We build 1U rack servers and need a lockable security bezel for the front, so that passers-by can't pull drives or press buttons.
Technicians fit and remove it in the cold aisle while the server runs.

1. 100,000 a year, at US$12 each at most, including lock, key and tooling.
2. Keep within the 43.65 mm panel height, 35 mm in front of the rack ears' seats, and 500 g. The drive fronts lie 1 mm behind the seats.
3. Ears (heights from the unit's centre line, depths forward of the seats): each has a lip 1.5 mm thick, rear face at 5.8 mm. The lips' ends are 441 mm apart.
   - Left: 2.5 mm high, upper edge at -6.2 mm, 14 mm free above it, between shoulders 27.6 mm high overall and 5.5 mm proud.
   - Right: 27.6 mm high, with two pockets behind it, 6.6 mm high, 5 mm deep, centred at ±8.5 mm, open inward.
4. Goes on and off by hand without tools and stays on unlocked. Fitting takes under 20 N, release under 10 N. Life 1,000 cycles in ten years.
5. Locked, it bears a 100 N pull at mid-length and 50 N on the release. Removing outside screws must not free it.
6. The key comes out locked or unlocked. The bezel carries it for shipping.
7. The server breathes 17 l/s: leave 40 cm² open.
8. Lamps lie 4 to 13 mm above the centre line, at 18–44, 62–128 and 146–156 mm either side of the middle. They must be readable straight on and from 30° above.
9. A 10 N finger push sags no bar by 1 mm.
10. Sculpted metallic grey face, black around the openings, our 24.8 mm logo disc in a bright rim.
11. Plastics to UL 94 V-0, except trim under 3 g.
12. We have sheet metal, machining, painting and assembly. Regular suppliers do extrusion, die casting, moulding, stamping, springs, plating and catalogue hardware.

The designer's answer:

The ears settle the ends first. Their lips stand 441 mm apart, and I want about 4 mm of metal behind each, so the bezel comes out 450 mm long. I make it 41 mm high. The 100 N pull at mid-length puts 50 N on each end and 100 × 441 / 4 = 11,000 N·mm on the middle.

**Seeing the lamps from above**

A flat front with a closed top is the simplest shape. But the drive fronts would then lie 30 mm behind its top edge, and a person looking down at 30° loses 30 × tan 30° = 17 mm below it. That hides the whole lamp band. So the face leans back 35° above a crease at 17 mm, and the top rail sits at the rear, 22.5 mm behind the flat front. Now the rail's front edge is only 7.5 mm from the drives, and the view under it is clear to about 36°. The ends sweep back 13° from 156 mm either side of the middle. With the crease, that gives the sculpted face.

In a full rack, the next bezel up starts 11 mm above the upper lamps. With a square lower edge, 30 mm in front of the drives, it would hide them beyond about 22°. So either side of the badge that edge is bevelled, 12 mm deep and 7 mm high, which clears the view to about 31°. The bevel starts 16 mm from the middle, short of the first lamps, and runs out in the swept ends.

Four struts, 11 to 12 mm wide at ±51.5 and ±137.5 mm, fall in the gaps between the lamp groups and leave five windows. Their widths add up to 336 mm at 16 mm high, or 54 cm². The sill climbs at the ends and costs 4 cm², the badge costs 2, and draft and rounded corners nearly 1, so 47 cm² stays open. At 17 l/s the air passes at 3.6 m/s, a velocity pressure of about 8 Pa.

**Stiffness over 450 mm**

The fascia is a channel: a face 20 mm high and 1.6 mm thick, a bottom wall 18 mm deep and 1.8 mm thick, and a rib that reaches 13 mm behind the front. Its second moment is about 2,150 mm⁴ with the far edge 12.5 mm out, so the pull gives 11,000 × 12.5 / 2,150 = 64 MPa, and about 69 where the badge's seat thins the face to 1.2 mm. The bevel leaves about 1,890 mm⁴ with the far edge 11.7 mm out; where it starts, the moment is 10,200 N·mm, which gives 63 MPa. Behind the bevel, a bottom wall 15 mm deep would leave only 1,260 mm⁴. In zinc at 85 GPa the fascia bows 1.1 mm; in PC-ABS at 2.4 GPa it would bow 39 mm. Plastic is out. The bevelled section also bends askew and twists, so I expect nearer 120 MPa in the fascia alone. The grille, screwed along it, takes a share.

That leaves metals. An aluminium extrusion would need its swept ends, windows and lock seat milled on 100,000 pieces a year, which the price won't carry. Aluminium die casting gives the shape and less mass, but its dies wear out several times sooner than zinc dies. Hot-chamber zinc wins on price, and mass becomes the thing to watch. The fascia has about 17,000 mm² of wall, so each 0.1 mm adds 11 g. Walls of 2.5 mm would add some 90 g and break the 500 g limit.

I split the front into a grey fascia and a black grille. One casting in two colours would need masking along the whole visible edge; two castings are each painted one colour, and only the grille's screw ears are masked. The screws then seat on bare metal and bond the castings. A flange on the grille laps 2.3 mm behind the seam. Six M3 thread-forming screws go into cored bosses from behind, so the fascia needs no tapping.

The grille's rail is 6.5 mm deep and about 1.9 mm thick. A 10 N push in the middle of its 92 mm bay sags it 0.13 mm with fixed ends and 0.5 mm with free ends. Plastic would sag 35 times as much.

**A latch that the lock only blocks**

The cheapest lock would turn its own cam behind the ear's lip. But the bezel would then fall off when unlocked, and it couldn't snap on. So a sprung hook does the holding, and the lock only blocks it.

The right end has two rigid tabs that enter the ear's pockets. Its back corner is relieved 1.5 by 6 mm, so the bezel can hang 14° open. The left end swings in, and the hook's 38° ramp climbs the lip. The hook overlaps the lip by 2.5 mm, and the slider lifts 5 mm. The hook's square face takes the outward pull, so pulling doesn't lift it.

A plastic leaf could return the slider, but it would sit loaded for ten years and relax. I use a steel spring: 0.4 mm wire, 4 mm outside, 10 coils, 0.54 N/mm. Pressed from 17.5 to 12 mm it gives 3 N, and 5.7 N at full lift. At 2.5 mm lift it gives 4.3 N. With friction of 0.2 on the ramp, fitting takes 4.3 × tan 49° = 5 N plus drag in the guides.

The lock is a bought miniature tubular cam lock, M12 × 1, with a quarter turn and two key notches. Locked, its cam points straight down, 0.15 mm above a shoulder on the slider. A push on the button then runs through the lock's axis. Set sideways, an 11.2 mm cam would put 50 × 11.2 = 560 N·mm on the pins. A slotted stop washer limits the turn. The lock's head clamps on two zinc lands, so no plastic is left to creep under its nut.

The cover behind the slider and the tabs would be undercuts in the fascia's casting, so I make them as separate zinc end blocks, with a zinc slider. Another server's ears then need new end parts only. Each block has two flush M2 screws through the fascia's top and bottom walls, and an ear held by a grille screw from behind. Taking out the flush screws doesn't free it.

The surround, button and key holder are moulded in one V-0 PC-ABS. The badge rim is plating-grade ABS, because it must take chrome. It holds at most 2 cm³, about 2 g, so the trim exception covers it. Cam and stop washer are stamped steel.

**Putting it together**

The badge holder is heat-staked into the painted fascia and its plate stuck in. The surround and lock go in from the front, and the nut from behind. With the fascia face down, the button drops in. The greased slider and its spring are loaded into the latch housing on the bench, and this latch and the hook block follow. Then come grille, key holder, six screws from behind and four flush screws. Stop washer, cam, toothed washer and nut close the lock, and the key slides into its holder.

**Where it stands against the brief**

- Size and mass: met, at 41 mm high (limit 43.65), 31.2 mm deep over the badge (limit 35), and 430 g (limit 500). Nothing passes the seats, so the drives keep 1 mm of clearance.
- Ears: met on paper, with 0.4 mm a side at the left shoulders and 0.2 mm behind the lips. To be tried on real ears.
- Hand forces: met by calculation, 5 N to fit (limit 20) and 5.7 N to release (limit 10), before guide friction. The thumb pushes about 8 mm in front of the spring, on a slider 26 mm long, so friction of 0.2 adds some 2 × 0.2 × 5.7 × 8 / 26 = 0.7 N to the release. The 1,000 cycles are to be tested.
- 100 N pull: to be tested.
- 50 N on the release: met by geometry. The hook rises about 0.6 mm with all the play, the slider's tilt in its guides included. After another 0.4 mm at the shoulders, about 1.5 mm stays behind the lip.
- Outside screws, key out in both states, key carried: met.
- Air: met, 47 cm² where 40 are needed.
- Lamps: met, with a clear view to 36° where nothing stands out above the bezel, and to about 31° under another such bezel.
- Buttons: not met yet. A finger passes the 16 mm high windows, so before release the grille must cover every button behind them, too closely for a finger to reach round and without hiding a lamp, with 7 cm² at most, once the buyer has said where they lie. The model doesn't have the button covers yet.
- Drives: not met yet. No carrier over 16 mm high passes the windows, but a finger may release one and draw it some 10 mm forward behind them, enough to unplug it. The covers must therefore also hide the carriers' releases, within the same area, once the buyer has said where they lie.
- Finger push: met, 0.5 mm at worst, under the 1 mm allowed.
- Colours, logo and V-0: met.
- Price: not costed. Zinc dies, cored screw holes and the catalogue lock serve it. Before release, quotes for pieces, tooling and assembly must add up to US$12 at most.

The top rail is the weak spot. Someone who lifts the bezel by it with 50 N puts between 147 and 294 MPa in it, depending on how firmly the struts hold its ends, and zinc yields at a little over 200. The 10 N finger push puts at most 59 MPa in it, but people will grab it, so this stays open. The rail must grow to about 2.4 mm thick, for 184 MPa at worst. Grown downwards, it takes nearly 2 cm² of the open area, which leaves the covers 5 cm² instead of 7, and the view under it falls to about 33°.

design.py (build123d, millimetres) builds the pieces and their assembly, and ends with product, the parts list, where each made piece names the folder of its shop programs. Its other words: bodies: what moves as one, the first standing still; joins: how the copies of a body hold; joints: a tree, each at 0 in the pose drawn; after: joints that move first; holds_by: the pair that keeps a setting, or hand, or load; stops: copies that meet at the end of a range; springs: their two ends; order: each copy with the way it comes from, and how far; show: about six seconds of the product at work; stands: false if it is held, hung or bolted down; mounted: what a wall, door or bench holds; set: formed after fitting; part_of: the larger machine; yearly: how many are made in a year; spec: the ratings, loads, sizes and flows of such a product; tools: tool points with their payload.

FILE: design.py
"""1U server front security bezel: die-cast fascia and grille, a sprung hook latch and a cam lock that blocks it.

In the pieces, x runs along the bezel, z is up, and y is the depth behind the flat front; every mould draws along y.
The assembly is turned so that the front faces +x and the latch end -y.
"""
from functools import cache
from math import cos, radians, sin, tan

from build123d import *


# Fascia
LENGTH, HEIGHT, DEPTH, WALL, RIM = 450, 41, 29, 1.6, 1.8  # RIM: the top and bottom walls
KNEE_X, KNEE_R, SWEEP = 156, 70, 13  # where the ends begin to sweep back, and their angle
CREASE_Z, CREASE_R, LEAN = 17, 3.5, 35  # above the crease the face leans back
EDGE_R, CORNER_R, ROOT_R = 2, 0.8, 0.4
SEAM_X, SEAM_Z, SEAM_R = 196, 19.8, 5
MIDDLE_DEPTH = 18  # of the bottom wall
BEVEL_X, BEVEL_Y, BEVEL_Z = 16, 12, 7  # lower front edge, from BEVEL_X either side of the middle: clears the view of the lamps one unit below
RELIEF_X, RELIEF_Y = 6, 1.5  # the right end's back corner clears the rack ear as the bezel swings out
GATE_W, GATE_T = 60, 0.6  # land on the bottom wall's rim where the gate is trimmed
DRAFT, SEAM_DRAFT, CORE_DRAFT, RIB_DRAFT = 1, 0.5, 1.5, 2.5
PLAY, COATED_PLAY, LONG_PLAY = 0.15, 0.2, 0.4  # a side: between bare faces, painted or plated ones, and the two long castings
SEAT = 0.4  # depth of the seats for surround and badge
SCREW_IN, JIG_HOLE_IN, SCREW_Y = 8.5, 20.5, 25
SCREW_D, SCREW_L, SCREW_HEAD_D, CLEARANCE_D, JIG_HOLE_D = 2, 6, 4.5, 2.4, 3
HEAD_SUNK, MOUTH_D = 0.05, 2.4
BOSS_XS, BOSS_Z, BOSS_Y, BOSS_D = (-132, -62, 62, 132), 13.5, 13, 6
TIE_IN, TIE_Z = 21.5, 33  # a boss at each end, whose screw holds grille and end block from behind
BOLT_D, BOLT_L, BOLT_FLANGE_D, BOLT_HOLE_D = 3, 10, 6.9, 3.2
PILOT_D, PILOT_DRAFT, PILOT_FLOOR = 2.85, 0.8, 2.6  # cored hole in zinc for a DIN 7500 M3 thread-forming screw
RUNNERS = ((3.4, 3.6, 36.3), (13.6, 3.6, 9.3), (13.6, 25.5, 36.3))  # from each end, bottom, top: ribs under slider and end blocks
RUNNER_W, RUNNER_Y = 1.4, 17.8
SPINE_X, SPINE_W = 192, 1.2  # rib through the bosses, which makes a channel of the whole span

# Grille
STRUT_XS, STRUT_W, STRUT_T, BROW_R = (-137.5, -51.5, 51.5, 137.5), 11.2, 2.2, 3
RAIL_T, RAIL_Y = 2, 22.5
WINDOW_X, SILL_Z, WINDOW_R, WINDOW_EDGE_R = 190.5, 23, 2, 0.7
FLANGE_GAP, FLANGE_BACK, LAP = 0.25, 3.7, 2.3  # flange behind the fascia
EAR_W, EAR_T, EAR_R, ROOT_T, SLEEVE_D, SLACK = 12, 2.2, 4.2, 3, 5.4, 0.5  # screw ears; SLACK lengthens the outer holes

# Key holder, behind the second window
SHELF_T, SHELF_Y, SHELF_R, SHELF_ENDS = 2, 10.3, 4, ((-139, 27), (-53, 34))
PLASTIC_T, HOLDER_Z = 1.6, 4
KEY_X, KEY_Z, KEY_D, KEY_L, BARREL_L, BOW_W, BOW_T, EYE_IN, EYE_D = -110, 13, 7.4, 30, 12, 13, 2, 4, 4
KEY_CUTS, KEY_LUG_W = (0.7, 1.3, 1, 1.6), 1.4
CLIP_L, CLIP_T, CLIP_LAP, LEAF_L, LEAF_W, LEAF_GAP, PIP_D, PIP_H = 8, 1.2, 1.2, 14, 5.5, 1, 4.8, 0.9

# Badge
BADGE_D, BADGE_Z, BADGE_PROUD, BADGE_BACK = 28, 19.5, 2.2, 5.5
PLATE_D, PLATE_T, PLATE_SUNK = 24.8, 0.5, 0.6
PEG_X, PEG_DROP, PEG_D, STAKE_D, STAKE_H = 7, 10, 3, 4.6, 1.2

# Lock and surround; from here on, x is measured from the bezel's end
LOCK_X, LOCK_Z, LOCK_Y = 24, 17.4, 11.5  # LOCK_Y: under the head
HEAD_D, HEAD_H, KEYWAY_D, KEYWAY_H, POST_D, NOTCH_W, PIN_D = 15, 4, 8, 2.5, 5, 1.6, 1.6
BODY_D, BODY_FLATS, BODY_L, NUT_FLATS, NUT_H = 12, 10.5, 10, 15, 2.5  # miniature cam lock, M12 x 1
ROTOR_D, PIN_CIRCLE, LIP, STEM_D, SPINDLE_D, SPINDLE_FLATS, STUD_D, STUD_L = 11, 7.4, 0.6, 7, 5.3, 4, 4, 4.6
TOOTHED_D, TOOTHED_BORE, TOOTHED_T, CAM_NUT_FLATS, CAM_NUT_H = 8, 4.3, 0.5, 7, 3.2  # DIN 6797 washer, ISO 4032 nut
TURN, STOP_ANGLE, STOP_R, WASHER_D, WASHER_T = 90, 30, 4.3, 12, 1.5
CAM_R, CAM_W, CAM_HUB_D, CAM_T = 11.2, 6, 10, 1.5
SURROUND_X, SURROUND_TOP, SURROUND_R, SURROUND_CORNER, SURROUND_T = 2.6, 33.8, 12.2, 2.8, 2
WELL_D, WELL_T = 17, 1.2
LAND_W = 8.6  # two lands of the fascia carry the lock's head

# Latch; lugs, hook and tabs meet the server maker's own rack ears, which follow no standard
BUTTON_X, SLOT_W, SLOT_Z, BUTTON_L, STROKE = 8.75, 5, 9.2, 13, 5
RIB_PITCH, RIB_W, RIB_H, RIDGE_H = 2.4, 1.5, 0.6, 1.4
COLLAR_T, SHUTTER_T, SHUTTER_GAP, TONGUE_W, TONGUE_L, TONGUE_H = 1.2, 1, 0.5, 2, 9, 3
END_IN, STRIP_W, STRIP_Z, STRIP_Y = 0.5, 1.7, 11.5, 20.7  # the end strip is broken off over the hook's stroke
LUG_X, LUG_Z, LUG_CHAMFER = 12.5, 6.4, 1.5
HOOK_X, HOOK_TOP, THROAT_Z, TIP_Z, CATCH_Y, TIP_LAND, RAMP = 5.3, 22, 16.4, 11.8, 23.4, 0.8, 38
GUIDE_X, COVER_T, ARM_Z, ARM_ROOT_Z, SHOULDER_W, CAM_GAP = 14.3, 1.6, 3.4, 10, 7, 0.15
SPRING_X, SPRING_D, WIRE, COILS, FITTED, FREE, PEG, PEG_L = 9.1, 4, 0.4, 10, 12, 17.5, 2, 6.5
TAB_ZS, TAB_W, TAB_T, EASE_Y = (12, 29), 6, 2.5, 22.5

HALF = LENGTH / 2
SLOPE, RAKE = tan(radians(LEAN)), tan(radians(SWEEP))
CLIMB = RAKE / SLOPE  # of the crease, seen from the front
END_Y = (HALF - KNEE_X) * RAKE
WALL_Y = WALL / cos(radians(SWEEP))
WELL_BACK = LOCK_Y + WELL_T
NUT_Y = WELL_BACK + WALL
WASHER_Y = LOCK_Y + BODY_L + PLAY
CAM_Y = WASHER_Y + WASHER_T
CAM_NUT_Y = CAM_Y + CAM_T + TOOTHED_T
SLOT_L = BUTTON_L + STROKE + 4 * PLAY
BUTTON_Z = SLOT_Z + 2 * PLAY + BUTTON_L / 2
SLIDER_Y, SLIDER_BACK = RUNNER_Y + PLAY, STRIP_Y - PLAY
SPRING_Y, SPRING_Z = STRIP_Y - PEG / 2, HEIGHT - LUG_Z - FITTED
HOLDER_Y, HOLDER_BACK = BOSS_Y + EAR_T, BOSS_Y + EAR_T + PLASTIC_T
TIE_X, TIE_Y, TIE_BACK = HALF - TIE_IN, STRIP_Y + EAR_T, STRIP_Y + 2 * EAR_T
BOSSES = [(-TIE_X, TIE_Z, STRIP_Y, TIE_BACK), *[(x, BOSS_Z, BOSS_Y, HOLDER_BACK) for x in BOSS_XS], (TIE_X, TIE_Z, STRIP_Y, TIE_BACK)]  # x, z, top, screw's seat
EYE_X, KEY_Y = KEY_X + KEY_L - EYE_IN, HOLDER_BACK + COATED_PLAY + BOW_T / 2
ROTOR_Z, STUD_Z = HEAD_H - KEYWAY_H - 0.05, LOCK_Y - CAM_Y - CAM_T + 2 * PLAY
PIN_PLACES = [Rot(Z=45 + 90 * n) * Pos(PIN_CIRCLE / 2, 0, ROTOR_Z / 2) for n in range(4)]
WELL_OUT = WELL_D + 2 * WELL_T
POSE, LEFT, RIGHT = Rot(Z=90), Pos(-HALF, 0, 0), Pos(HALF, 0, HEIGHT) * Rot(0, 180, 0)
ADD, CUT, KEEP = Mode.ADD, Mode.SUBTRACT, Mode.INTERSECT


def outline(*corners):
    """A polygon through (u, v) corners; a third number rounds that corner."""
    with BuildSketch() as sketch:
        Polygon(*[corner[:2] for corner in corners], align=None)
        for u, v, *radius in corners:
            if radius:
                fillet(sketch.vertices().sort_by_distance((u, v, 0))[0], radius[0])
    face = sketch.face()
    return face if face.normal_at().Z > 0 else -face


def patch(x0, x1, z0, z1, *radius):
    return outline((x0, z0, *radius), (x1, z0, *radius), (x1, z1, *radius), (x0, z1, *radius))


def disc(x, z, d, flats=None):
    with BuildSketch() as sketch:
        with Locations((x, z)):
            Circle(d / 2)
            if flats:
                Rectangle(flats, 2 * d, mode=KEEP)
    return sketch.face()


def pull(view, y0, y1, draft=0, mode=ADD):
    """Extrudes a front view from depth y0 to y1, narrowing by the draft."""
    extrude(Plane.XZ.offset(-y0) * view, amount=y0 - y1, taper=draft, mode=mode)


def across(view, x0, x1, mode=ADD):
    """Extrudes a side view (y, z) from x0 to x1."""
    extrude(Plane.YZ.offset(x0) * view, amount=x1 - x0, mode=mode)


def face_at(builder, y):
    """The largest flat face at depth y."""
    return builder.faces().filter_by(lambda f: abs(f.center().Y - y) < 0.01).sort_by(SortBy.AREA)[-1]


def swept(behind):
    """The plane of the left end's face, moved back along y."""
    s, c = sin(radians(SWEEP)), cos(radians(SWEEP))
    return Plane((0, END_Y + behind, 0), x_dir=(c, -s, 0), z_dir=(-s, -c, 0))


def wall_z(y, inset):
    """Height of the drafted bottom wall's outside (inset 0) or inside at depth y."""
    return inset + (SCREW_Y - y) * tan(radians(CORE_DRAFT)) if inset else (DEPTH - y) * tan(radians(DRAFT))


def between_walls(inset):
    y0, y1 = -5, DEPTH + 5
    return outline((y0, wall_z(y0, inset)), (y1, wall_z(y1, inset)), (y1, HEIGHT - wall_z(y1, inset)), (y0, HEIGHT - wall_z(y0, inset)))


def slope_y(z, inset=0):
    return (z - CREASE_Z) * SLOPE + inset / cos(radians(LEAN))


def section(inset, top):
    """Side view of the middle, inset behind the face and by top under the upper face."""
    crease = CREASE_Z - inset * tan(radians(LEAN / 2))
    brow, back = HEIGHT - wall_z(slope_y(HEIGHT - top, inset), top), DEPTH + 5
    return outline((inset, 0), (back, 0), (back, HEIGHT - wall_z(back, top)), (slope_y(brow, inset), brow, BROW_R - top),
                   (inset, crease, max(CREASE_R - inset, CORNER_R)))


def opening(half, sill, radius):
    """Front view of a trough that follows the crease, open at the top."""
    side = [(KNEE_X, sill, KNEE_R / 2), (half, sill + (half - KNEE_X) * CLIMB, radius), (half, HEIGHT + 5)]
    return outline(*side, *[(-x, *rest) for x, *rest in reversed(side)])


def skin(inset):
    """The fascia's outside (inset 0) or inside as a solid, drawn on past its ends and back."""
    reach, back, high = HALF + 10, DEPTH + 10, HEIGHT + 6
    side = [(KNEE_X - inset * tan(radians(SWEEP / 2)), inset, KNEE_R - inset),
            (reach, (reach - KNEE_X) * RAKE + inset / cos(radians(SWEEP))), (reach, back)]
    with BuildPart() as body:
        extrude(Plane.XY.offset(-5) * outline(*side, *[(-x, *rest) for x, *rest in reversed(side)]), amount=high + 5)
        across(outline((slope_y(0, inset), 0), (slope_y(high + 1, inset), high + 1), (slope_y(0, inset), high + 1)), -reach, reach, CUT)
        slope = body.faces().filter_by(lambda f: 0.1 < f.normal_at().Z < 0.9)[0]
        fillet(slope.edges().filter_by(lambda e: abs(e.center().X) < HALF and e.center().Z < HEIGHT), CREASE_R - inset)
        across(between_walls(RIM if inset else 0), -reach, reach, KEEP)
        walls = body.faces().filter_by(lambda f: abs(f.normal_at().Z) > 0.99)
        fillet(walls.edges().filter_by(lambda e: abs(e.center().X) < reach - 0.1 and e.center().Y < DEPTH), CORNER_R if inset else EDGE_R)
    return body.part


def bevel(inset=0):
    """What the lower front edge loses either side of the badge; inset adds the wall behind it."""
    z = BEVEL_Z + inset * (1 + (BEVEL_Z / BEVEL_Y) ** 2) ** 0.5
    with BuildPart() as corner:
        across(outline((-BEVEL_Y, z + BEVEL_Z), (2 * BEVEL_Y, z - 2 * BEVEL_Z), (-BEVEL_Y, z - 2 * BEVEL_Z)), -HALF, HALF)
        pull(patch(inset - BEVEL_X, BEVEL_X - inset, -HEIGHT, HEIGHT), DEPTH, -2 * BEVEL_Y, DRAFT, CUT)
    return corner.part


def relief_y(x):
    """Depth of the right end's relieved back edge, x from that end."""
    return DEPTH - RELIEF_Y * (1 - x / RELIEF_X)


def back_edge(flare=0):
    """Plan of the fascia's ends and back; flare draws the ends out."""
    end, back = HALF + flare, [(KNEE_X, MIDDLE_DEPTH), (SEAM_X, DEPTH)]
    front = end - (DEPTH + 20) * tan(radians(DRAFT))
    return outline(*back, (HALF - RELIEF_X, DEPTH), (end, relief_y(-flare)), (front, -20), (-front, -20), (-end, DEPTH), *[(-x, y) for x, y in reversed(back)])


def surround_view(grow=0):
    x, top, r = SURROUND_X - grow, SURROUND_TOP + grow, SURROUND_R + grow
    nx, nz = CLIMB / (1 + CLIMB**2) ** 0.5, 1 / (1 + CLIMB**2) ** 0.5
    touch = (LOCK_X + r * nx, LOCK_Z + r * nz)
    with BuildSketch() as sketch:
        with BuildLine():
            peak = (touch[0] - (top - touch[1]) / CLIMB, top)
            FilletPolyline(touch, peak, (x, top), (x, LOCK_Z - r), (LOCK_X, LOCK_Z - r), radius=SURROUND_CORNER + grow)
            ThreePointArc((LOCK_X, LOCK_Z - r), (LOCK_X + r, LOCK_Z), touch)
        make_face()
    return sketch.face()


def slot_view(grow=0):
    return patch(BUTTON_X - SLOT_W / 2 - grow, BUTTON_X + SLOT_W / 2 + grow, SLOT_Z - grow, SLOT_Z + SLOT_L + grow, 0.8 + grow)


def lock_hole():
    return disc(LOCK_X, LOCK_Z, BODY_D + 0.2, BODY_FLATS + 0.2)  # catalogue hole for a miniature cam lock


def land_view(grow=0):
    return Pos(LOCK_X, LOCK_Z) * Rot(Z=90) * disc(0, 0, HEAD_D + 2 * grow, LAND_W + 2 * grow)


@cache
def fascia_room():
    """The hollow behind the fascia, with its bosses, ribs and lock pad left standing."""
    with BuildSketch() as spine:
        add(patch(-SPINE_X, SPINE_X, BOSS_Z - SPINE_W / 2, BOSS_Z + SPINE_W / 2, ROOT_R))
        add([disc(x, BOSS_Z, BOSS_D) for x in BOSS_XS])
        fillet(spine.vertices().filter_by(lambda v: abs(v.X) < KNEE_X), 2 * CORNER_R)
    with BuildPart() as room:
        add(skin(WALL))
        with BuildPart(mode=CUT):
            pull(spine.sketch, BOSS_Y, 0, -CORE_DRAFT)
            pull(disc(LOCK_X - HALF, LOCK_Z, WELL_OUT + 2 * WALL + 2 * COATED_PLAY), NUT_Y, 0, -CORE_DRAFT)
        fillet(room.edges(Select.NEW), ROOT_R)
        for side in (-1, 1):
            pull(disc(side * TIE_X, TIE_Z, BOSS_D), STRIP_Y, 0, -CORE_DRAFT, CUT)
            fillet(room.edges(Select.NEW), ROOT_R)
        for x, z0, z1 in [(side * (HALF - x), z0, z1) for side in (-1, 1) for x, z0, z1 in RUNNERS]:
            pull(patch(x - RUNNER_W / 2, x + RUNNER_W / 2, z0, z1, ROOT_R), RUNNER_Y, 0, -RIB_DRAFT, CUT)
            fillet(room.edges(Select.NEW), ROOT_R)
        for x, z, top, seat in BOSSES:
            pull(disc(x, z, PILOT_D), top, max(slope_y(z), 0) + PILOT_FLOOR, PILOT_DRAFT)
        add(bevel(WALL), mode=CUT)
    return room.part


def wall_holes(inward):
    """Places on the top and bottom walls, at both ends, each with z pointing out of its wall."""
    z = wall_z(SCREW_Y, 0) + HEAD_SUNK
    return [end * place for end in (LEFT, RIGHT) for place in (Pos(inward, SCREW_Y, HEIGHT - z), Pos(inward, SCREW_Y, z) * Rot(180, 0, 0))]


def make_fascia(drilled=True):
    """A channel of even wall, open at the back, with seats for the lock surround and the badge."""
    with BuildPart() as seat:
        pull(surround_view(COATED_PLAY), DEPTH, 0)
        split(bisect_by=swept(SEAT))
        pull(disc(LOCK_X, LOCK_Z, WELL_OUT + 2 * COATED_PLAY), WELL_BACK, 0, -CORE_DRAFT)
        pull(slot_view(COLLAR_T + COATED_PLAY), WALL_Y + END_Y, 0)
    with BuildPart() as fascia:
        add(skin(0))
        extrude(Plane.XY.offset(-5) * back_edge(), amount=HEIGHT + 10, mode=KEEP)
        add(bevel(), mode=CUT)
        add(fascia_room(), mode=CUT)
        pull(patch(-GATE_W / 2, GATE_W / 2, 0, WALL / 2), MIDDLE_DEPTH, MIDDLE_DEPTH - GATE_T)
        pull(opening(SEAM_X, SEAM_Z, SEAM_R), DEPTH, 0, -SEAM_DRAFT, CUT)
        add(LEFT * seat.part, mode=CUT)
        pull(LEFT * land_view(), WELL_BACK, LOCK_Y, DRAFT)
        pull(LEFT * lock_hole(), NUT_Y, 0, -SEAM_DRAFT, CUT)
        pull(disc(0, BADGE_Z, BADGE_D + 2 * COATED_PLAY), SEAT, -1, mode=CUT)
        for x in (-PEG_X, PEG_X):
            pull(disc(x, BADGE_Z - PEG_DROP, PEG_D + 2 * PLAY), 2 * WALL, 0, -CORE_DRAFT, CUT)
        if drilled:
            with Locations(*wall_holes(SCREW_IN)):
                CounterSinkHole(CLEARANCE_D / 2, SCREW_HEAD_D / 2, 2 * WALL, 90)
            with Locations(*wall_holes(JIG_HOLE_IN)):
                Hole(JIG_HOLE_D / 2, 2 * WALL)
    return fascia.part


@cache
def ear_rooms():
    """The room in front of the grille's ears, where the fascia's spine and bosses stand."""
    with BuildPart() as rooms:
        for x in BOSS_XS[2:]:
            pull(patch(x - EAR_W, x + EAR_W, 0, SEAM_Z - LAP), BOSS_Y, 0, -CORE_DRAFT)
        pull(patch(SEAM_X + WALL, HALF, SILL_Z, HEIGHT), TIE_Y, 0, -CORE_DRAFT)
        fillet(rooms.edges().filter_by(lambda e: e.bounding_box().min.Y > BOSS_Y - 0.1), ROOT_R)
        mirror(about=Plane.YZ)
    return rooms.part


def bolt_hole(x, z, d):
    """Round at the two inner screws, which place the grille; a short slot further out."""
    with BuildSketch() as sketch:
        with Locations((x, z)):
            if abs(x) > BOSS_XS[2]:
                SlotOverall(d + SLACK, d)
            else:
                Circle(d / 2)
    return sketch.face()


def make_grille():
    """Sill, four struts and top rail, flush with the fascia; a flange laps behind the seam, and six ears are screwed to the fascia's bosses."""
    with BuildSketch() as windows:
        add(opening(WINDOW_X, SILL_Z, WINDOW_R))
        with Locations(*[(x, HEIGHT) for x in STRUT_XS]):
            Rectangle(STRUT_W, 2 * HEIGHT, mode=CUT)
        fillet(windows.vertices().filter_by(lambda v: v.Y < SILL_Z + 0.1 and abs(v.X) < STRUT_XS[-1] + STRUT_W), WINDOW_R)
    with BuildSketch() as flange:
        add(opening(SEAM_X + LAP, SEAM_Z - LAP, SEAM_R))
        add(patch(-HALF, HALF, HEIGHT - 2 * WALL, 2 * HEIGHT), mode=CUT)
        add(opening(SEAM_X - LAP, SEAM_Z + WALL, SEAM_R - LAP), mode=CUT)
    face = section(0, 0).outer_wire()
    root, neck, low, out = SEAM_X + WALL - ROOT_T, TIE_Z - 0.5, TIE_Z - EAR_R, TIE_X + EAR_R

    def on_rim(edge):
        """Whether the edge lies between a window and the outer face."""
        x, y, z = edge @ 0.5
        return y < DEPTH - 1 and windows.sketch.distance_to((x, z, 0)) < 0.1 and face.distance_to((y, z, 0)) < 0.01

    with BuildPart() as grille:
        pull(opening(SEAM_X - LONG_PLAY, SEAM_Z, SEAM_R), DEPTH, -1, SEAM_DRAFT)
        across(section(0, 0), -HALF, HALF, KEEP)
        across(section(STRUT_T, RAIL_T), -HALF, HALF, CUT)
        pull(windows.sketch, 0, RAIL_Y, DRAFT, CUT)
        fillet(grille.edges().filter_by(lambda e: abs(e.center().Y - RAIL_Y) < 0.01 and e.length < 2 * RAIL_T), WINDOW_R)
        fillet(grille.edges().filter_by(on_rim), WINDOW_EDGE_R)
        with BuildPart():
            pull(flange.sketch, 0, DEPTH, DRAFT)
            across(section(WALL + FLANGE_GAP, WALL), -HALF, HALF, KEEP)
            across(section(FLANGE_BACK, RAIL_T), -HALF, HALF, CUT)
        with BuildPart():  # ears reach from the sill over the spine, and from the rail's ends over the end blocks
            for x in BOSS_XS[2:]:
                pull(patch(x - EAR_W / 2, x + EAR_W / 2, BOSS_Z - EAR_R, SEAM_Z - LAP + ROOT_T, 1), HOLDER_Y, 0, -DRAFT)
            pull(outline((root, neck, 1), (SEAM_X + LAP, neck), (TIE_X - 2, low, EAR_R), (out, low, EAR_R), (out, HEIGHT), (root, HEIGHT)), TIE_BACK, 0, -DRAFT)
            mirror(about=Plane.YZ)
            across(section(STRUT_T, RAIL_T), -HALF, HALF, KEEP)
        add(ear_rooms(), mode=CUT)
        for x in BOSS_XS:  # sleeves take the screws' load past the key holder
            pull(disc(x, BOSS_Z, SLEEVE_D), HOLDER_Y, HOLDER_BACK, DRAFT)
        for x, z, top, seat in BOSSES:
            pull(bolt_hole(x, z, BOLT_HOLE_D), top, seat, -DRAFT, CUT)
    return grille.part


def clip_view(side, inner, outer, grow=0):
    """Front view of a strip beside the stored key's bow, from inner to outer off its edge."""
    return patch(EYE_X - CLIP_L - grow, EYE_X + grow, *sorted(KEY_Z + side * (BOW_W / 2 + out) for out in (inner, outer)))

def clip_window(side):
    return clip_view(side, -CLIP_LAP - PLAY, COATED_PLAY, PLAY)

def make_key_holder():
    """Sits on the grille's two left sleeves, under the screws' flanges. The key's bow slides in under two lips, and a pip on a leaf snaps into its eye."""
    (x0, z0), (x1, z1), t, top = *SHELF_ENDS, SHELF_T, SILL_Z - 2 * PLAY
    upper = [(x1 + t, z1), (x1, z1), (x1, top, SHELF_R), (x0 + t, top, 1), (x0 + t, z0), (x0, z0)]
    lip_y, tip, half = KEY_Y + BOW_T / 2, EYE_X - LEAF_W / 2, LEAF_W / 2
    with BuildPart() as holder:
        pull(outline((x0, HOLDER_Z, t), (x1 + t, HOLDER_Z, t), *upper), HOLDER_Y, HOLDER_BACK)
        pull(outline((x0, top - t + 2 * PLAY, 1 + t), (x1 + t, top - t + 2 * PLAY, SHELF_R + t), *upper), HOLDER_Y, SHELF_Y, DRAFT)
        across(section(STRUT_T + 2 * PLAY, RAIL_T), -HALF, HALF, KEEP)
        for side in (-1, 1):
            pull(clip_view(side, -CLIP_LAP, COATED_PLAY + CLIP_T), HOLDER_BACK, lip_y + CLIP_T, DRAFT)
            pull(clip_window(side), lip_y, HOLDER_Y, -DRAFT, CUT)
        with BuildSketch(Plane.XZ.offset(-HOLDER_Y)):  # a slot for the barrel, and one round the leaf
            add(patch(KEY_X - BARREL_L - 1, KEY_X + BARREL_L + 2 * PLAY, KEY_Z - KEY_D / 2 - PLAY, KEY_Z + KEY_D / 2 + PLAY, ROOT_R))
            add(patch(tip - LEAF_GAP, EYE_X + LEAF_L, KEY_Z - half - LEAF_GAP, KEY_Z + half + LEAF_GAP, ROOT_R))
            add(patch(tip, EYE_X + 2 * LEAF_L, KEY_Z - half, KEY_Z + half, 1), mode=CUT)
        extrude(amount=-PLASTIC_T, mode=CUT)
        pull(disc(EYE_X, KEY_Z, PIP_D), HOLDER_BACK, HOLDER_BACK + PIP_H, 45)  # drawn 0.2 into the eye's rim, it presses the bow against the lips
        for x in BOSS_XS[:2]:
            pull(bolt_hole(x, BOSS_Z, SLEEVE_D + PLAY), HOLDER_Y, HOLDER_BACK, mode=CUT)
    return holder.part


def make_badge_holder(staked=True):
    """A drum, cut to sit over crease and sill; its two pegs are heat-staked behind the fascia."""
    sill = SILL_Z + 2 * PLAY - BADGE_Z
    with BuildPart() as holder:
        pull(disc(0, 0, BADGE_D), SEAT, -BADGE_PROUD, DRAFT)
        fillet(holder.edges().sort_by(Axis.Y)[0], 0.6)
        pull(disc(0, 0, PLATE_D + 2 * COATED_PLAY), -BADGE_PROUD, PLATE_SUNK - BADGE_PROUD, mode=CUT)
        pull(disc(0, 0, BADGE_D), SEAT, BADGE_BACK, DRAFT)
        pull(disc(0, 0, BADGE_D - 2 * PLASTIC_T), SEAT, BADGE_BACK, -DRAFT, CUT)
        across(outline((SEAT, -BADGE_D), (SEAT, CREASE_Z + (SEAT + PLAY) / SLOPE - BADGE_Z), (slope_y(BADGE_Z + sill) - PLAY, sill),
                       (DEPTH, sill), (DEPTH, -BADGE_D)), -BADGE_D, BADGE_D, CUT)
        for x in (-PEG_X, PEG_X):
            pull(disc(x, -PEG_DROP, PEG_D), SEAT, WALL if staked else WALL + STAKE_H * (STAKE_D / PEG_D) ** 2, DRAFT)
            if staked:
                pull(disc(x, -PEG_DROP, STAKE_D), WALL, WALL + STAKE_H, DRAFT)
    return holder.part


def make_badge_plate():
    with BuildPart() as plate:
        extrude(disc(0, 0, PLATE_D), amount=PLATE_T)
    return plate.part


def make_surround():
    """Lies in the fascia's seat; the lock's head is drawn down on the fascia's lands, and traps the floor between them."""
    with BuildPart() as surround:
        pull(surround_view(), 0, DEPTH)
        split(bisect_by=swept(SEAT))
        split(bisect_by=swept(SEAT - SURROUND_T), keep=Keep.BOTTOM)
        fillet(surround.faces().sort_by(Axis((0, 0, 0), swept(0).z_dir))[-1].edges(), 1.2)
        with BuildPart():  # a collar that keys it in the fascia, and the well for the lock's head
            pull(slot_view(COLLAR_T), 0, DEPTH)
            split(bisect_by=swept(WALL_Y))
            pull(disc(LOCK_X, LOCK_Z, WELL_OUT), WELL_BACK, 0, -CORE_DRAFT)
            split(bisect_by=swept(0), keep=Keep.BOTTOM)
        pull(disc(LOCK_X, LOCK_Z, WELL_D), LOCK_Y, 0, -CORE_DRAFT, CUT)
        pull(lock_hole(), 0, DEPTH, mode=CUT)
        pull(land_view(COATED_PLAY), 0, DEPTH, mode=CUT)
        pull(slot_view(), RUNNER_Y, 0, -SEAM_DRAFT, CUT)
    return surround.part


def tongue_view(grow=0):
    return patch(BUTTON_X - TONGUE_W / 2 - grow, BUTTON_X + TONGUE_W / 2 + grow, BUTTON_Z - TONGUE_L / 2 - grow, BUTTON_Z + TONGUE_L / 2 + grow, 0.6)


def make_button():
    """A ribbed pad, hollow for the slider's tongue and captive behind the slot."""
    face, half = swept(SEAT - SURROUND_T + 0.2), SLOT_W / 2 - PLAY
    with BuildPart() as button:
        pull(patch(BUTTON_X - half, BUTTON_X + half, BUTTON_Z - BUTTON_L / 2, BUTTON_Z + BUTTON_L / 2, 0.8), SLIDER_Y, 0, SEAM_DRAFT)
        split(bisect_by=face, keep=Keep.BOTTOM)
        with BuildPart():  # shutter behind the slot
            pull(patch(BUTTON_X - half - 1, BUTTON_X + half + 1, SLOT_Z - 1, SLOT_Z + SLOT_L + 1, 0.8), 0, DEPTH)
            split(bisect_by=swept(WALL_Y + SHUTTER_GAP), keep=Keep.BOTTOM)
            split(bisect_by=swept(WALL_Y + SHUTTER_GAP + SHUTTER_T))
        middle = face.to_local_coords(Vector(BUTTON_X, face.origin.Y - BUTTON_X * RAKE, BUTTON_Z))
        with BuildSketch(face):
            with Locations((middle.X, middle.Y - RIB_PITCH * 0.6)):
                with GridLocations(0, RIB_PITCH, 1, 4):
                    Rectangle(2 * half - 0.3, RIB_W)
        extrude(amount=RIB_H, taper=20)
        with BuildSketch(face):
            with Locations((middle.X, middle.Y + RIB_PITCH * 1.95)):
                Rectangle(2 * half - 0.3, RIB_PITCH)
        extrude(amount=RIDGE_H, taper=20)
        pull(tongue_view(PLAY / 2), SLIDER_Y, SLIDER_Y - TONGUE_H - 1, DRAFT, CUT)
        fillet(face_at(button, SLIDER_Y).inner_wires()[0].edges(), ROOT_R)
    return button.part


def throat_view():
    return patch(-1, HOOK_X + PLAY, TIP_Z - 2 * PLAY, THROAT_Z)


def make_slider():
    """Carries the hook, the spring's peg, and an arm whose shoulder lies under the locked cam."""
    left, right, top = END_IN + STRIP_W + PLAY, GUIDE_X - PLAY, HEIGHT - LUG_Z - STROKE
    shoulder, x0, x1 = LOCK_Z - CAM_R - CAM_GAP, LOCK_X - SHOULDER_W / 2, LOCK_X + SHOULDER_W / 2
    with BuildPart() as slider:
        pull(outline((left, ARM_Z), (x1, ARM_Z), (x1, shoulder), (x0 - 1, shoulder, 2), (right, ARM_ROOT_Z), (right, top), (left, top),
                     (left, HOOK_TOP), (END_IN, HOOK_TOP), (END_IN, THROAT_Z - 1), (left, THROAT_Z - 1)), SLIDER_BACK, SLIDER_Y, DRAFT)
        pull(patch(SPRING_X - SPRING_D / 2 - 2 * PLAY, SPRING_X + SPRING_D / 2 + 2 * PLAY, SPRING_Z, HEIGHT), SLIDER_BACK, SLIDER_Y, -DRAFT, CUT)
        pull(patch(SPRING_X - PEG / 2, SPRING_X + PEG / 2, SPRING_Z - PEG, SPRING_Z + PEG_L, 0.9), SLIDER_BACK, SLIDER_BACK - PEG + PLAY, DRAFT)
        pull(tongue_view(), SLIDER_Y, SLIDER_Y - TONGUE_H, DRAFT)
        fillet(face_at(slider, SLIDER_Y).inner_wires()[0].edges(), ROOT_R)
        pull(patch(GUIDE_X + COVER_T + 4 * PLAY, x1, ARM_Z, shoulder), SLIDER_BACK, CAM_Y + CAM_T + 0.5, DRAFT)
        pull(patch(END_IN, HOOK_X, TIP_Z, HOOK_TOP), SLIDER_BACK, DEPTH, DRAFT)
        pull(throat_view(), RUNNER_Y, CATCH_Y, DRAFT, CUT)
        across(outline((CATCH_Y + TIP_LAND, TIP_Z), (DEPTH, TIP_Z + (DEPTH - CATCH_Y - TIP_LAND) * tan(radians(RAMP))), (DEPTH, TIP_Z)), 0, HOOK_X, CUT)  # lead-in ramp
        across(outline((DEPTH - LUG_CHAMFER, HOOK_TOP), (DEPTH, HOOK_TOP), (DEPTH, HOOK_TOP - LUG_CHAMFER)), 0, HOOK_X, CUT)
    return slider.part


def lug_view(y0):
    """Side view of an end block from depth y0: it clears the painted walls at its screws, and is eased off them further in."""
    inset = RIM + PLAY
    side = [(y0, wall_z(y0, inset) + (EASE_Y - y0) * tan(radians(RIB_DRAFT))), *[(y, wall_z(y, inset)) for y in (EASE_Y, DEPTH + 5)]]
    return outline(*side, *[(y, HEIGHT - z) for y, z in reversed(side)])


def lugs(drilled):
    """The two lugs of an end block, which fill the fascia's corners and take its flush screws."""
    with BuildPart() as pair:
        pull(patch(END_IN, LUG_X, 0, LUG_Z), STRIP_Y, RUNNER_Y, DRAFT)
        pull(patch(END_IN, LUG_X, 0, LUG_Z), STRIP_Y, DEPTH, RIB_DRAFT)
        across(lug_view(RUNNER_Y), 0, LUG_X, KEEP)
        chamfer(pair.edges().filter_by(Axis.X).group_by(Axis.Y)[-1].sort_by(Axis.Z)[-1], LUG_CHAMFER)
        chamfer(pair.edges().filter_by(Axis.X).group_by(Axis.Y)[0].sort_by(Axis.Z)[0], ROOT_R)
        if drilled:
            with Locations(Pos(SCREW_IN, SCREW_Y, RIM + PLAY) * Rot(180, 0, 0)):
                CounterSinkHole(SCREW_D / 2, MOUTH_D / 2, LUG_Z, 90)
        mirror(about=Plane.XY.offset(HEIGHT / 2))
    return pair.part


def tie(z):
    """An end block's ear. Its screw is out of reach on the server, so the flush screws alone don't free the locked bezel."""
    with BuildPart() as ear:
        pull(outline((LUG_X - 1, z - EAR_R), (TIE_IN + EAR_R, z - EAR_R, 3), (TIE_IN + EAR_R, z + EAR_R, 3), (LUG_X - 1, z + EAR_R)), STRIP_Y, TIE_Y, DRAFT)
        pull(disc(TIE_IN, z, BOLT_HOLE_D + SLACK), STRIP_Y, TIE_Y, -DRAFT, CUT)
    return ear.part


def trough():
    """Room for the spring, open to the front."""
    with BuildPart() as room:
        extrude(Plane.XY.offset(SPRING_Z - 0.5) * disc(SPRING_X, SPRING_Y, SPRING_D + 4 * PLAY), amount=FITTED + 0.5)
    return room.part


def make_housing(drilled=True):
    """Guides and covers the slider, stops it at both ends, and seats the spring in a trough."""
    low, high, right = LUG_Z, HEIGHT - LUG_Z, GUIDE_X + COVER_T
    hook_top = HOOK_TOP + STROKE + 2 * PLAY
    with BuildPart() as housing:
        add(lugs(drilled))
        pull(patch(END_IN + STRIP_W, right, ARM_Z, low + 1), STRIP_Y, RUNNER_Y, -DRAFT, CUT)  # its floor is the slider's lower stop
        with BuildSketch(Plane.XZ.offset(-STRIP_Y)):  # guides
            add(patch(END_IN, END_IN + STRIP_W, low - 1, STRIP_Z))
            add(patch(END_IN, END_IN + STRIP_W, hook_top, high + 1))
            add(patch(GUIDE_X, right, ARM_ROOT_Z + STROKE + 0.5, high))
            add(patch(LUG_X - 1, right, high, high + COVER_T))
        extrude(amount=STRIP_Y - RUNNER_Y, taper=DRAFT)
        with BuildSketch(Plane.XZ.offset(-STRIP_Y)):  # cover, with a notch for the hook
            add(patch(END_IN + STRIP_W / 2, right, low - 1, high + COVER_T))
            add(patch(-1, HOOK_X + 2 * PLAY, TIP_Z - 0.5, hook_top, ROOT_R), mode=CUT)
        extrude(amount=-COVER_T, taper=DRAFT)
        fillet(face_at(housing, STRIP_Y + COVER_T).edges().filter_by(lambda e: LUG_X - 2 < e.length < LUG_X), ROOT_R)
        add(tie(TIE_Z))
        pull(patch(HOOK_X + 1, right - 1, SPRING_Z - 2, high + 1, 1), STRIP_Y, TIE_Y, DRAFT)  # hood over the spring
        add(trough(), mode=CUT)
    return housing.part


def tab_window(z):
    return patch(-1, HOOK_X + PLAY, z - TAB_W / 2 - 2 * PLAY, z + TAB_W / 2 + 2 * PLAY)


def make_hook_block(drilled=True):
    """Two rigid tabs hook behind the right ear's keeper, which bears on the web between them."""
    with BuildPart() as block:
        add(lugs(drilled))
        pull(patch(END_IN, GUIDE_X, HEIGHT - TIE_Z - EAR_R, HEIGHT - LUG_Z + 1), STRIP_Y, RUNNER_Y, DRAFT)
        fillet(face_at(block, STRIP_Y).edges().filter_by(lambda e: abs(e.length - (LUG_X - END_IN)) < 0.01), ROOT_R)
        add(tie(HEIGHT - TIE_Z))
        extrude(outline((0, relief_y(0)), (RELIEF_X, DEPTH), (0, DEPTH)), amount=HEIGHT, mode=CUT)
        for z in TAB_ZS:
            pull(patch(END_IN, HOOK_X + TAB_T + 0.5, z - TAB_W / 2, z + TAB_W / 2), STRIP_Y, CATCH_Y + TAB_T, DRAFT)
            pull(tab_window(z), RUNNER_Y, CATCH_Y, DRAFT, CUT)
        chamfer(block.edges().filter_by(lambda e: abs(e.center().Y - CATCH_Y) < 0.01 and e.center().X < 1), 1)  # lead-in
    return block.part


def make_ring(d, bore, height):
    with BuildPart() as ring:
        extrude(disc(0, 0, d), amount=height)
        Hole(bore / 2)
    return ring.part


def make_spring():
    return make_ring(SPRING_D, SPRING_D - 2 * WIRE, FITTED)


def sector(start, end):
    """The ring outside STOP_R, between two angles."""
    with BuildSketch() as sketch:
        add(outline((0, 0), *[(2 * BODY_D * cos(radians(a)), 2 * BODY_D * sin(radians(a))) for a in (start, (start + end) / 2, end)]))
        Circle(STOP_R, mode=CUT)
    return sketch.face()


def spindle_view(grow=0):
    """The lock's square drive."""
    with BuildSketch() as sketch:
        Circle((SPINDLE_D + grow) / 2)
        Rectangle(SPINDLE_FLATS + grow, SPINDLE_FLATS + grow, mode=KEEP)
    return sketch.face()


def make_stop_washer():
    """The ends of its gap meet the lug on the lock's shell, a quarter turn apart."""
    with BuildPart() as washer:
        with BuildSketch():
            Circle(WASHER_D / 2)
            add(sector(90 - TURN - STOP_ANGLE / 2, 90 + STOP_ANGLE / 2), mode=CUT)
            add(spindle_view(0.2), mode=CUT)
        extrude(amount=WASHER_T)
    return washer.part


def make_cam():
    """Locked, it points down at the slider's shoulder, so a push on the button puts no torque on the plug."""
    with BuildPart() as cam:
        with BuildSketch() as blank:
            add(patch(-CAM_W / 2, CAM_W / 2, -2 * CAM_R, 0))
            Circle(CAM_R, mode=KEEP)
            Circle(CAM_HUB_D / 2)
            fillet(blank.vertices().filter_by(lambda v: v.Y < -1), 1)
            add(spindle_view(0.2), mode=CUT)
        extrude(amount=CAM_T)
    return cam.part


# Bought pieces. The lock's axis is z, with its face up and z = 0 under its head.
def make_lock_shell():
    with BuildPart() as shell:
        extrude(disc(0, 0, HEAD_D), amount=HEAD_H)
        fillet(shell.edges().sort_by(Axis.Z)[-1], 0.8)
        extrude(disc(0, 0, BODY_D, BODY_FLATS), amount=-BODY_L)
        with BuildSketch(Plane.XY.offset(-BODY_L)):
            add(sector(90 - STOP_ANGLE / 2, 90 + STOP_ANGLE / 2))
            Circle(STOP_R + 2 * PLAY, mode=CUT)
            Circle(BODY_D / 2, mode=KEEP)
        extrude(amount=PLAY - WASHER_T)
        for d, top in ((KEYWAY_D, HEAD_H), (PIN_CIRCLE + PIN_D + 0.2, HEAD_H - LIP), (ROTOR_D, HEAD_H - KEYWAY_H)):
            extrude(disc(0, 0, d), amount=top, mode=CUT)
        Hole(STEM_D / 2)
        with BuildSketch(Plane.XY.offset(HEAD_H)):
            with PolarLocations(KEYWAY_D / 2, 2, angular_range=2 * TURN):
                Rectangle(1.5 * NOTCH_W, NOTCH_W)
        extrude(amount=-KEYWAY_H / 2, mode=CUT)
    return shell.part


def make_lock_plug():
    with BuildPart() as plug:
        extrude(disc(0, 0, POST_D), amount=HEAD_H - 0.3)
        extrude(patch(POST_D / 2 - 1, POST_D, -NOTCH_W / 2, NOTCH_W / 2), amount=HEAD_H, mode=CUT)
        extrude(Pos(Z=ROTOR_Z) * disc(0, 0, ROTOR_D - 0.1), amount=0.05 - ROTOR_Z)
        extrude(Pos(Z=ROTOR_Z) * disc(0, 0, STEM_D - 0.1), amount=LOCK_Y - WASHER_Y - ROTOR_Z)
        extrude(spindle_view(), amount=STUD_Z)
        extrude(disc(0, 0, STUD_D), amount=STUD_Z - STUD_L)
        extrude([place * disc(0, 0, PIN_D) for place in PIN_PLACES], amount=HEAD_H, mode=CUT)
    return plug.part


def make_lock_pin():
    with BuildPart() as pin:
        extrude(disc(0, 0, PIN_D - 0.05), amount=HEAD_H - LIP - ROTOR_Z / 2 - 0.05)
    return pin.part


def make_nut(d, flats, height):
    with BuildPart() as nut:
        with BuildSketch():
            RegularPolygon(flats / 2, 6, major_radius=False, rotation=30)
            Circle(d / 2, mode=CUT)
        extrude(amount=height)
    return nut.part


def make_key():
    """Its outer lug runs under the shell's lip, its inner lug turns the plug, and four cuts set the pins."""
    with BuildPart() as key:
        across(disc(0, 0, KEY_D), 0, BARREL_L)
        across(disc(0, 0, POST_D + 0.2), 0, BARREL_L / 2, CUT)
        across(patch(KEY_D / 2 - 0.5, KEY_D / 2 + 0.7, -KEY_LUG_W / 2, KEY_LUG_W / 2), 0.5, 1.7)
        across(patch(POST_D / 2 - 0.8, KEY_D / 2 - 0.5, -KEY_LUG_W / 2, KEY_LUG_W / 2), 0, 2)
        for place, depth in zip(PIN_PLACES, KEY_CUTS):
            across(disc(place.position.X, place.position.Y, PIN_D + 0.1), 0, depth, CUT)
        pull(patch(BARREL_L, KEY_L, -BOW_W / 2, BOW_W / 2, 4), -BOW_T / 2, BOW_T / 2)
        pull(disc(KEY_L - EYE_IN, 0, EYE_D), -BOW_T, BOW_T, mode=CUT)
    return key.part


def make_screw(profile, socket):
    """A screw from its (r, z) profile, with a hexagon socket in its top."""
    with BuildPart() as screw:
        revolve(Plane.XZ * outline(*profile), Axis.Z)
        with BuildSketch(Plane.XY.offset(profile[0][1])):
            RegularPolygon(socket / 2, 6, major_radius=False)
        extrude(amount=-0.6 * socket, mode=CUT)
    return screw.part


def posed(x, y, z):
    return [-y, x, z]


def on_lock(y):
    return LEFT * Pos(LOCK_X, y, LOCK_Z) * Rot(90, 0, 0)

if __name__ == "__main__":
    r = SCREW_D / 2
    flush_screw = make_screw([(0, 0), (SCREW_HEAD_D / 2, 0), (r, r - SCREW_HEAD_D / 2), (r, -SCREW_L), (0, -SCREW_L)], 1.3)
    r, flange = BOLT_D / 2, BOLT_FLANGE_D / 2
    button_screw = make_screw([(0, 1.65), (2.2, 1.65, 1.2), (2.6, 0.7), (flange, 0.7), (flange, 0), (r, 0), (r, -BOLT_L), (0, -BOLT_L)], 2)
    pin = make_lock_pin()
    assembly = Compound(children=[
        POSE * make_fascia(),  # Fascia-1
        POSE * make_grille(),  # Grille-1
        POSE * make_key_holder(),  # Key holder-1
        *[POSE * Pos(x, seat, z) * Rot(-90, 0, 0) * button_screw for x, z, top, seat in BOSSES],  # Grille screw
        POSE * Pos(0, 0, BADGE_Z) * make_badge_holder(),  # Badge holder-1
        POSE * Pos(0, PLATE_SUNK - BADGE_PROUD, BADGE_Z) * Rot(90, 0, 0) * make_badge_plate(),  # Badge plate-1
        POSE * LEFT * make_surround(),  # Lock surround-1
        POSE * on_lock(LOCK_Y) * make_lock_shell(),  # Lock shell-1
        POSE * on_lock(LOCK_Y) * make_lock_plug(),  # Lock plug-1
        *[POSE * on_lock(LOCK_Y) * place * pin for place in PIN_PLACES],  # Lock pin
        POSE * on_lock(NUT_Y + NUT_H) * make_nut(BODY_D, NUT_FLATS, NUT_H),  # Lock nut-1
        POSE * on_lock(CAM_Y) * make_stop_washer(),  # Stop washer-1
        POSE * on_lock(CAM_Y + CAM_T) * make_cam(),  # Lock cam-1
        POSE * on_lock(CAM_NUT_Y) * make_ring(TOOTHED_D, TOOTHED_BORE, TOOTHED_T),  # Toothed washer-1
        POSE * on_lock(CAM_NUT_Y + CAM_NUT_H) * make_nut(STUD_D, CAM_NUT_FLATS, CAM_NUT_H),  # Cam nut-1
        POSE * LEFT * make_button(),  # Release button-1
        POSE * LEFT * make_slider(),  # Latch slider-1
        POSE * LEFT * Pos(SPRING_X, SPRING_Y, SPRING_Z) * make_spring(),  # Latch spring-1
        POSE * LEFT * make_housing(),  # Latch housing-1
        POSE * RIGHT * make_hook_block(),  # Hook block-1
        *[POSE * place * flush_screw for place in wall_holes(SCREW_IN)],  # Block screw
        POSE * Pos(KEY_X, KEY_Y, KEY_Z) * make_key(),  # Key-1
    ])

LOCK = "miniature tubular cam lock M12x1, 4 pins, quarter turn"
FRONT, BEHIND = posed(0, -1, 0), posed(0, 1, 0)
PINS = [f"Lock pin-{n}" for n in range(1, 5)]
product = {
    "name": "1U server front security bezel",
    "yearly": 100000,
    "pieces": {
        "Fascia": {"folder": "fascia", "material": "zinc", "finish": "#77787d paint"},
        "Grille": {"folder": "grille", "material": "zinc", "finish": "#3a393d paint"},
        "Key holder": {"folder": "key_holder", "material": "PC-ABS V0", "finish": "#2c2c30 plastic"},
        "Badge holder": {"folder": "badge_holder", "material": "ABS", "finish": "chrome", "set": True},
        "Badge plate": {"folder": "badge_plate", "material": "aluminium 5052-H32", "finish": "black paint"},
        "Lock surround": {"folder": "surround", "material": "PC-ABS V0", "finish": "#2c2c30 plastic"},
        "Release button": {"folder": "button", "material": "PC-ABS V0", "finish": "#222224 plastic"},
        "Latch slider": {"folder": "slider", "material": "zinc", "finish": "#7c7b7c zinc"},
        "Latch housing": {"folder": "housing", "material": "zinc", "finish": "#7c7b7c zinc"},
        "Hook block": {"folder": "hook_block", "material": "zinc", "finish": "#7c7b7c zinc"},
        "Latch spring": {"folder": "spring", "material": "spring steel"},
        "Lock cam": {"folder": "cam", "material": "steel DC01", "finish": "zinc steel"},
        "Stop washer": {"folder": "stop_washer", "material": "steel DC01", "finish": "zinc steel"},
        "Lock shell": {"bought": LOCK, "material": "zinc", "finish": "#26262a nickel", "grams": 8,
                       "threads": [{"male": True, "d": BODY_D, "pitch": 1, "from": [0, 0, 0], "to": [0, 0, -BODY_L]}]},
        "Lock plug": {"bought": LOCK, "material": "zinc", "finish": "#26262a nickel", "grams": 4,
                      "threads": [{"male": True, "d": STUD_D, "pitch": 0.7, "from": [0, 0, STUD_Z], "to": [0, 0, STUD_Z - STUD_L]}]},
        "Lock pin": {"bought": LOCK, "material": "brass", "finish": "brass"},
        "Lock nut": {"bought": "cam lock nut M12x1, 15 across flats", "material": "steel", "finish": "zinc steel", "grams": 2,
                     "threads": [{"male": False, "d": BODY_D, "pitch": 1, "from": [0, 0, 0], "to": [0, 0, NUT_H]}]},  # set with thread locker
        "Key": {"bought": "tubular key, supplied with the lock", "material": "steel", "finish": "nickel", "grams": 6},
        "Toothed washer": {"bought": "toothed lock washer DIN 6797 A4.3", "material": "spring steel", "finish": "zinc steel", "grams": 0.1},
        "Cam nut": {"bought": "ISO4032 M4"},
        "Block screw": {"bought": "ISO10642 M2x6", "finish": "zinc steel"},  # with a locking patch
        "Grille screw": {"bought": "thread-forming screw M3x10, DIN 7500, flanged button head", "material": "steel", "finish": "zinc steel", "grams": 0.8,
                         "threads": [{"male": True, "d": BOLT_D, "pitch": -0.5, "from": [0, 0, 0], "to": [0, 0, -BOLT_L]}]},
    },
    "bodies": {"frame": ["Fascia-1"], "slider": ["Latch slider-1", "Release button-1"],
               "plug": ["Lock plug-1", *PINS, "Stop washer-1", "Lock cam-1", "Toothed washer-1", "Cam nut-1"]},
    "joins": [["Badge holder-1", "Fascia-1", "stake"], ["Badge plate-1", "Badge holder-1", "glue"], ["Key-1", "Key holder-1", "snap"]],
    "joints": [
        {"name": "lock", "type": "hinge", "on": "frame", "moves": "plug", "at": posed(LOCK_X - HALF, LOCK_Y, LOCK_Z), "axis": FRONT,
         "range": [0, TURN], "holds_by": ["Lock plug-1", "Lock shell-1"]},
        {"name": "latch", "type": "slide", "on": "frame", "moves": "slider", "at": posed(BUTTON_X - HALF, SPRING_Y, BUTTON_Z), "axis": [0, 0, 1],
         "range": [0, STROKE], "after": {"lock": TURN}},
    ],
    "stops": [*[{"joint": "latch", "at": at, "between": ["Latch slider-1", "Latch housing-1"]} for at in (0, STROKE)],
              *[{"joint": "lock", "at": at, "between": ["Stop washer-1", "Lock shell-1"]} for at in (0, TURN)]],
    "springs": [{"copy": "Latch spring-1", "from": ["slider", posed(SPRING_X - HALF, SPRING_Y, SPRING_Z)],
                 "to": ["frame", posed(SPRING_X - HALF, SPRING_Y, SPRING_Z + FITTED)]}],
    "order": [
        {"put": ["Fascia-1"]},
        {"put": ["Badge holder-1"], "from": FRONT, "travel": 15},
        {"put": ["Badge plate-1"], "from": FRONT, "travel": 10},
        {"put": ["Lock surround-1"], "from": FRONT, "travel": 25},
        {"put": ["Lock shell-1", "Lock plug-1", *PINS], "from": FRONT, "travel": 35},
        {"put": ["Lock nut-1"], "from": BEHIND, "travel": 20},
        {"put": ["Release button-1"], "from": BEHIND, "travel": 25},
        {"group": "sprung slider", "steps": [{"put": ["Latch slider-1"]}, {"put": ["Latch spring-1"], "from": [0, 0, 1], "travel": 15}]},
        # A thumb presses the spring's free end into the housing's trough; guides and runners are greased
        {"group": "latch", "steps": [{"put": ["Latch housing-1"]}, {"put": ["@sprung slider"], "from": FRONT, "travel": 15}]},
        {"put": ["@latch"], "from": BEHIND, "travel": 20},
        {"put": ["Hook block-1"], "from": BEHIND, "travel": 20},
        {"put": ["Grille-1"], "from": BEHIND, "travel": 35},
        {"put": ["Key holder-1"], "from": BEHIND, "travel": 25},
        {"put": [f"Grille screw-{n}" for n in range(1, 7)], "from": BEHIND, "travel": 30},
        {"put": ["Block screw-1", "Block screw-4"], "from": [0, 0, 1], "travel": 10},
        {"put": ["Block screw-2", "Block screw-3"], "from": [0, 0, -1], "travel": 10},
        {"put": ["Stop washer-1"], "from": BEHIND, "travel": 12},
        {"put": ["Lock cam-1"], "from": BEHIND, "travel": 12},
        {"put": ["Toothed washer-1"], "from": BEHIND, "travel": 12},
        {"put": ["Cam nut-1"], "from": BEHIND, "travel": 12},
        {"put": ["Key-1"], "path": [posed(-BARREL_L - 0.5, 0, 0), posed(0, 20, 0)]},
    ],
    "show": [{"move": {"lock": TURN}, "seconds": 1.5}, {"move": {"latch": STROKE}, "seconds": 1.5},
             {"move": {"latch": 0}, "seconds": 1}, {"move": {"lock": 0}, "seconds": 1.5}],
    # The left ear carries the housing's lugs; the slider's hook, which holds that end in, has its own load below
    "stands": False, "mounted": ["Latch housing-1", "Hook block-1"], "part_of": "1U rack server",
    "spec": {
        "size": [LENGTH, DEPTH + BADGE_PROUD, HEIGHT], "grams": 430,
        # It is unlocked with its key, and swings out about the right end's tabs before it is drawn off them
        "swap": {"pull": FRONT, "grip": "Fascia-1", "release": "latch", "tools": False},
        "air": {"in": FRONT, "watts": 300, "rise": 15},  # heat of the server behind; the bezel takes no power
        "loads": [{"on": "Fascia-1", "newtons": 100, "way": FRONT, "at": posed(0, WALL, CREASE_Z / 2)},
                  {"on": "Latch slider-1", "newtons": 50, "way": BEHIND, "at": posed(HOOK_X / 2 - HALF, CATCH_Y, TIP_Z + 1)},  # the hook's half of that pull
                  {"joint": "latch", "newtons": 50}, {"joint": "lock", "newton_metres": 0.3}],
    },
}
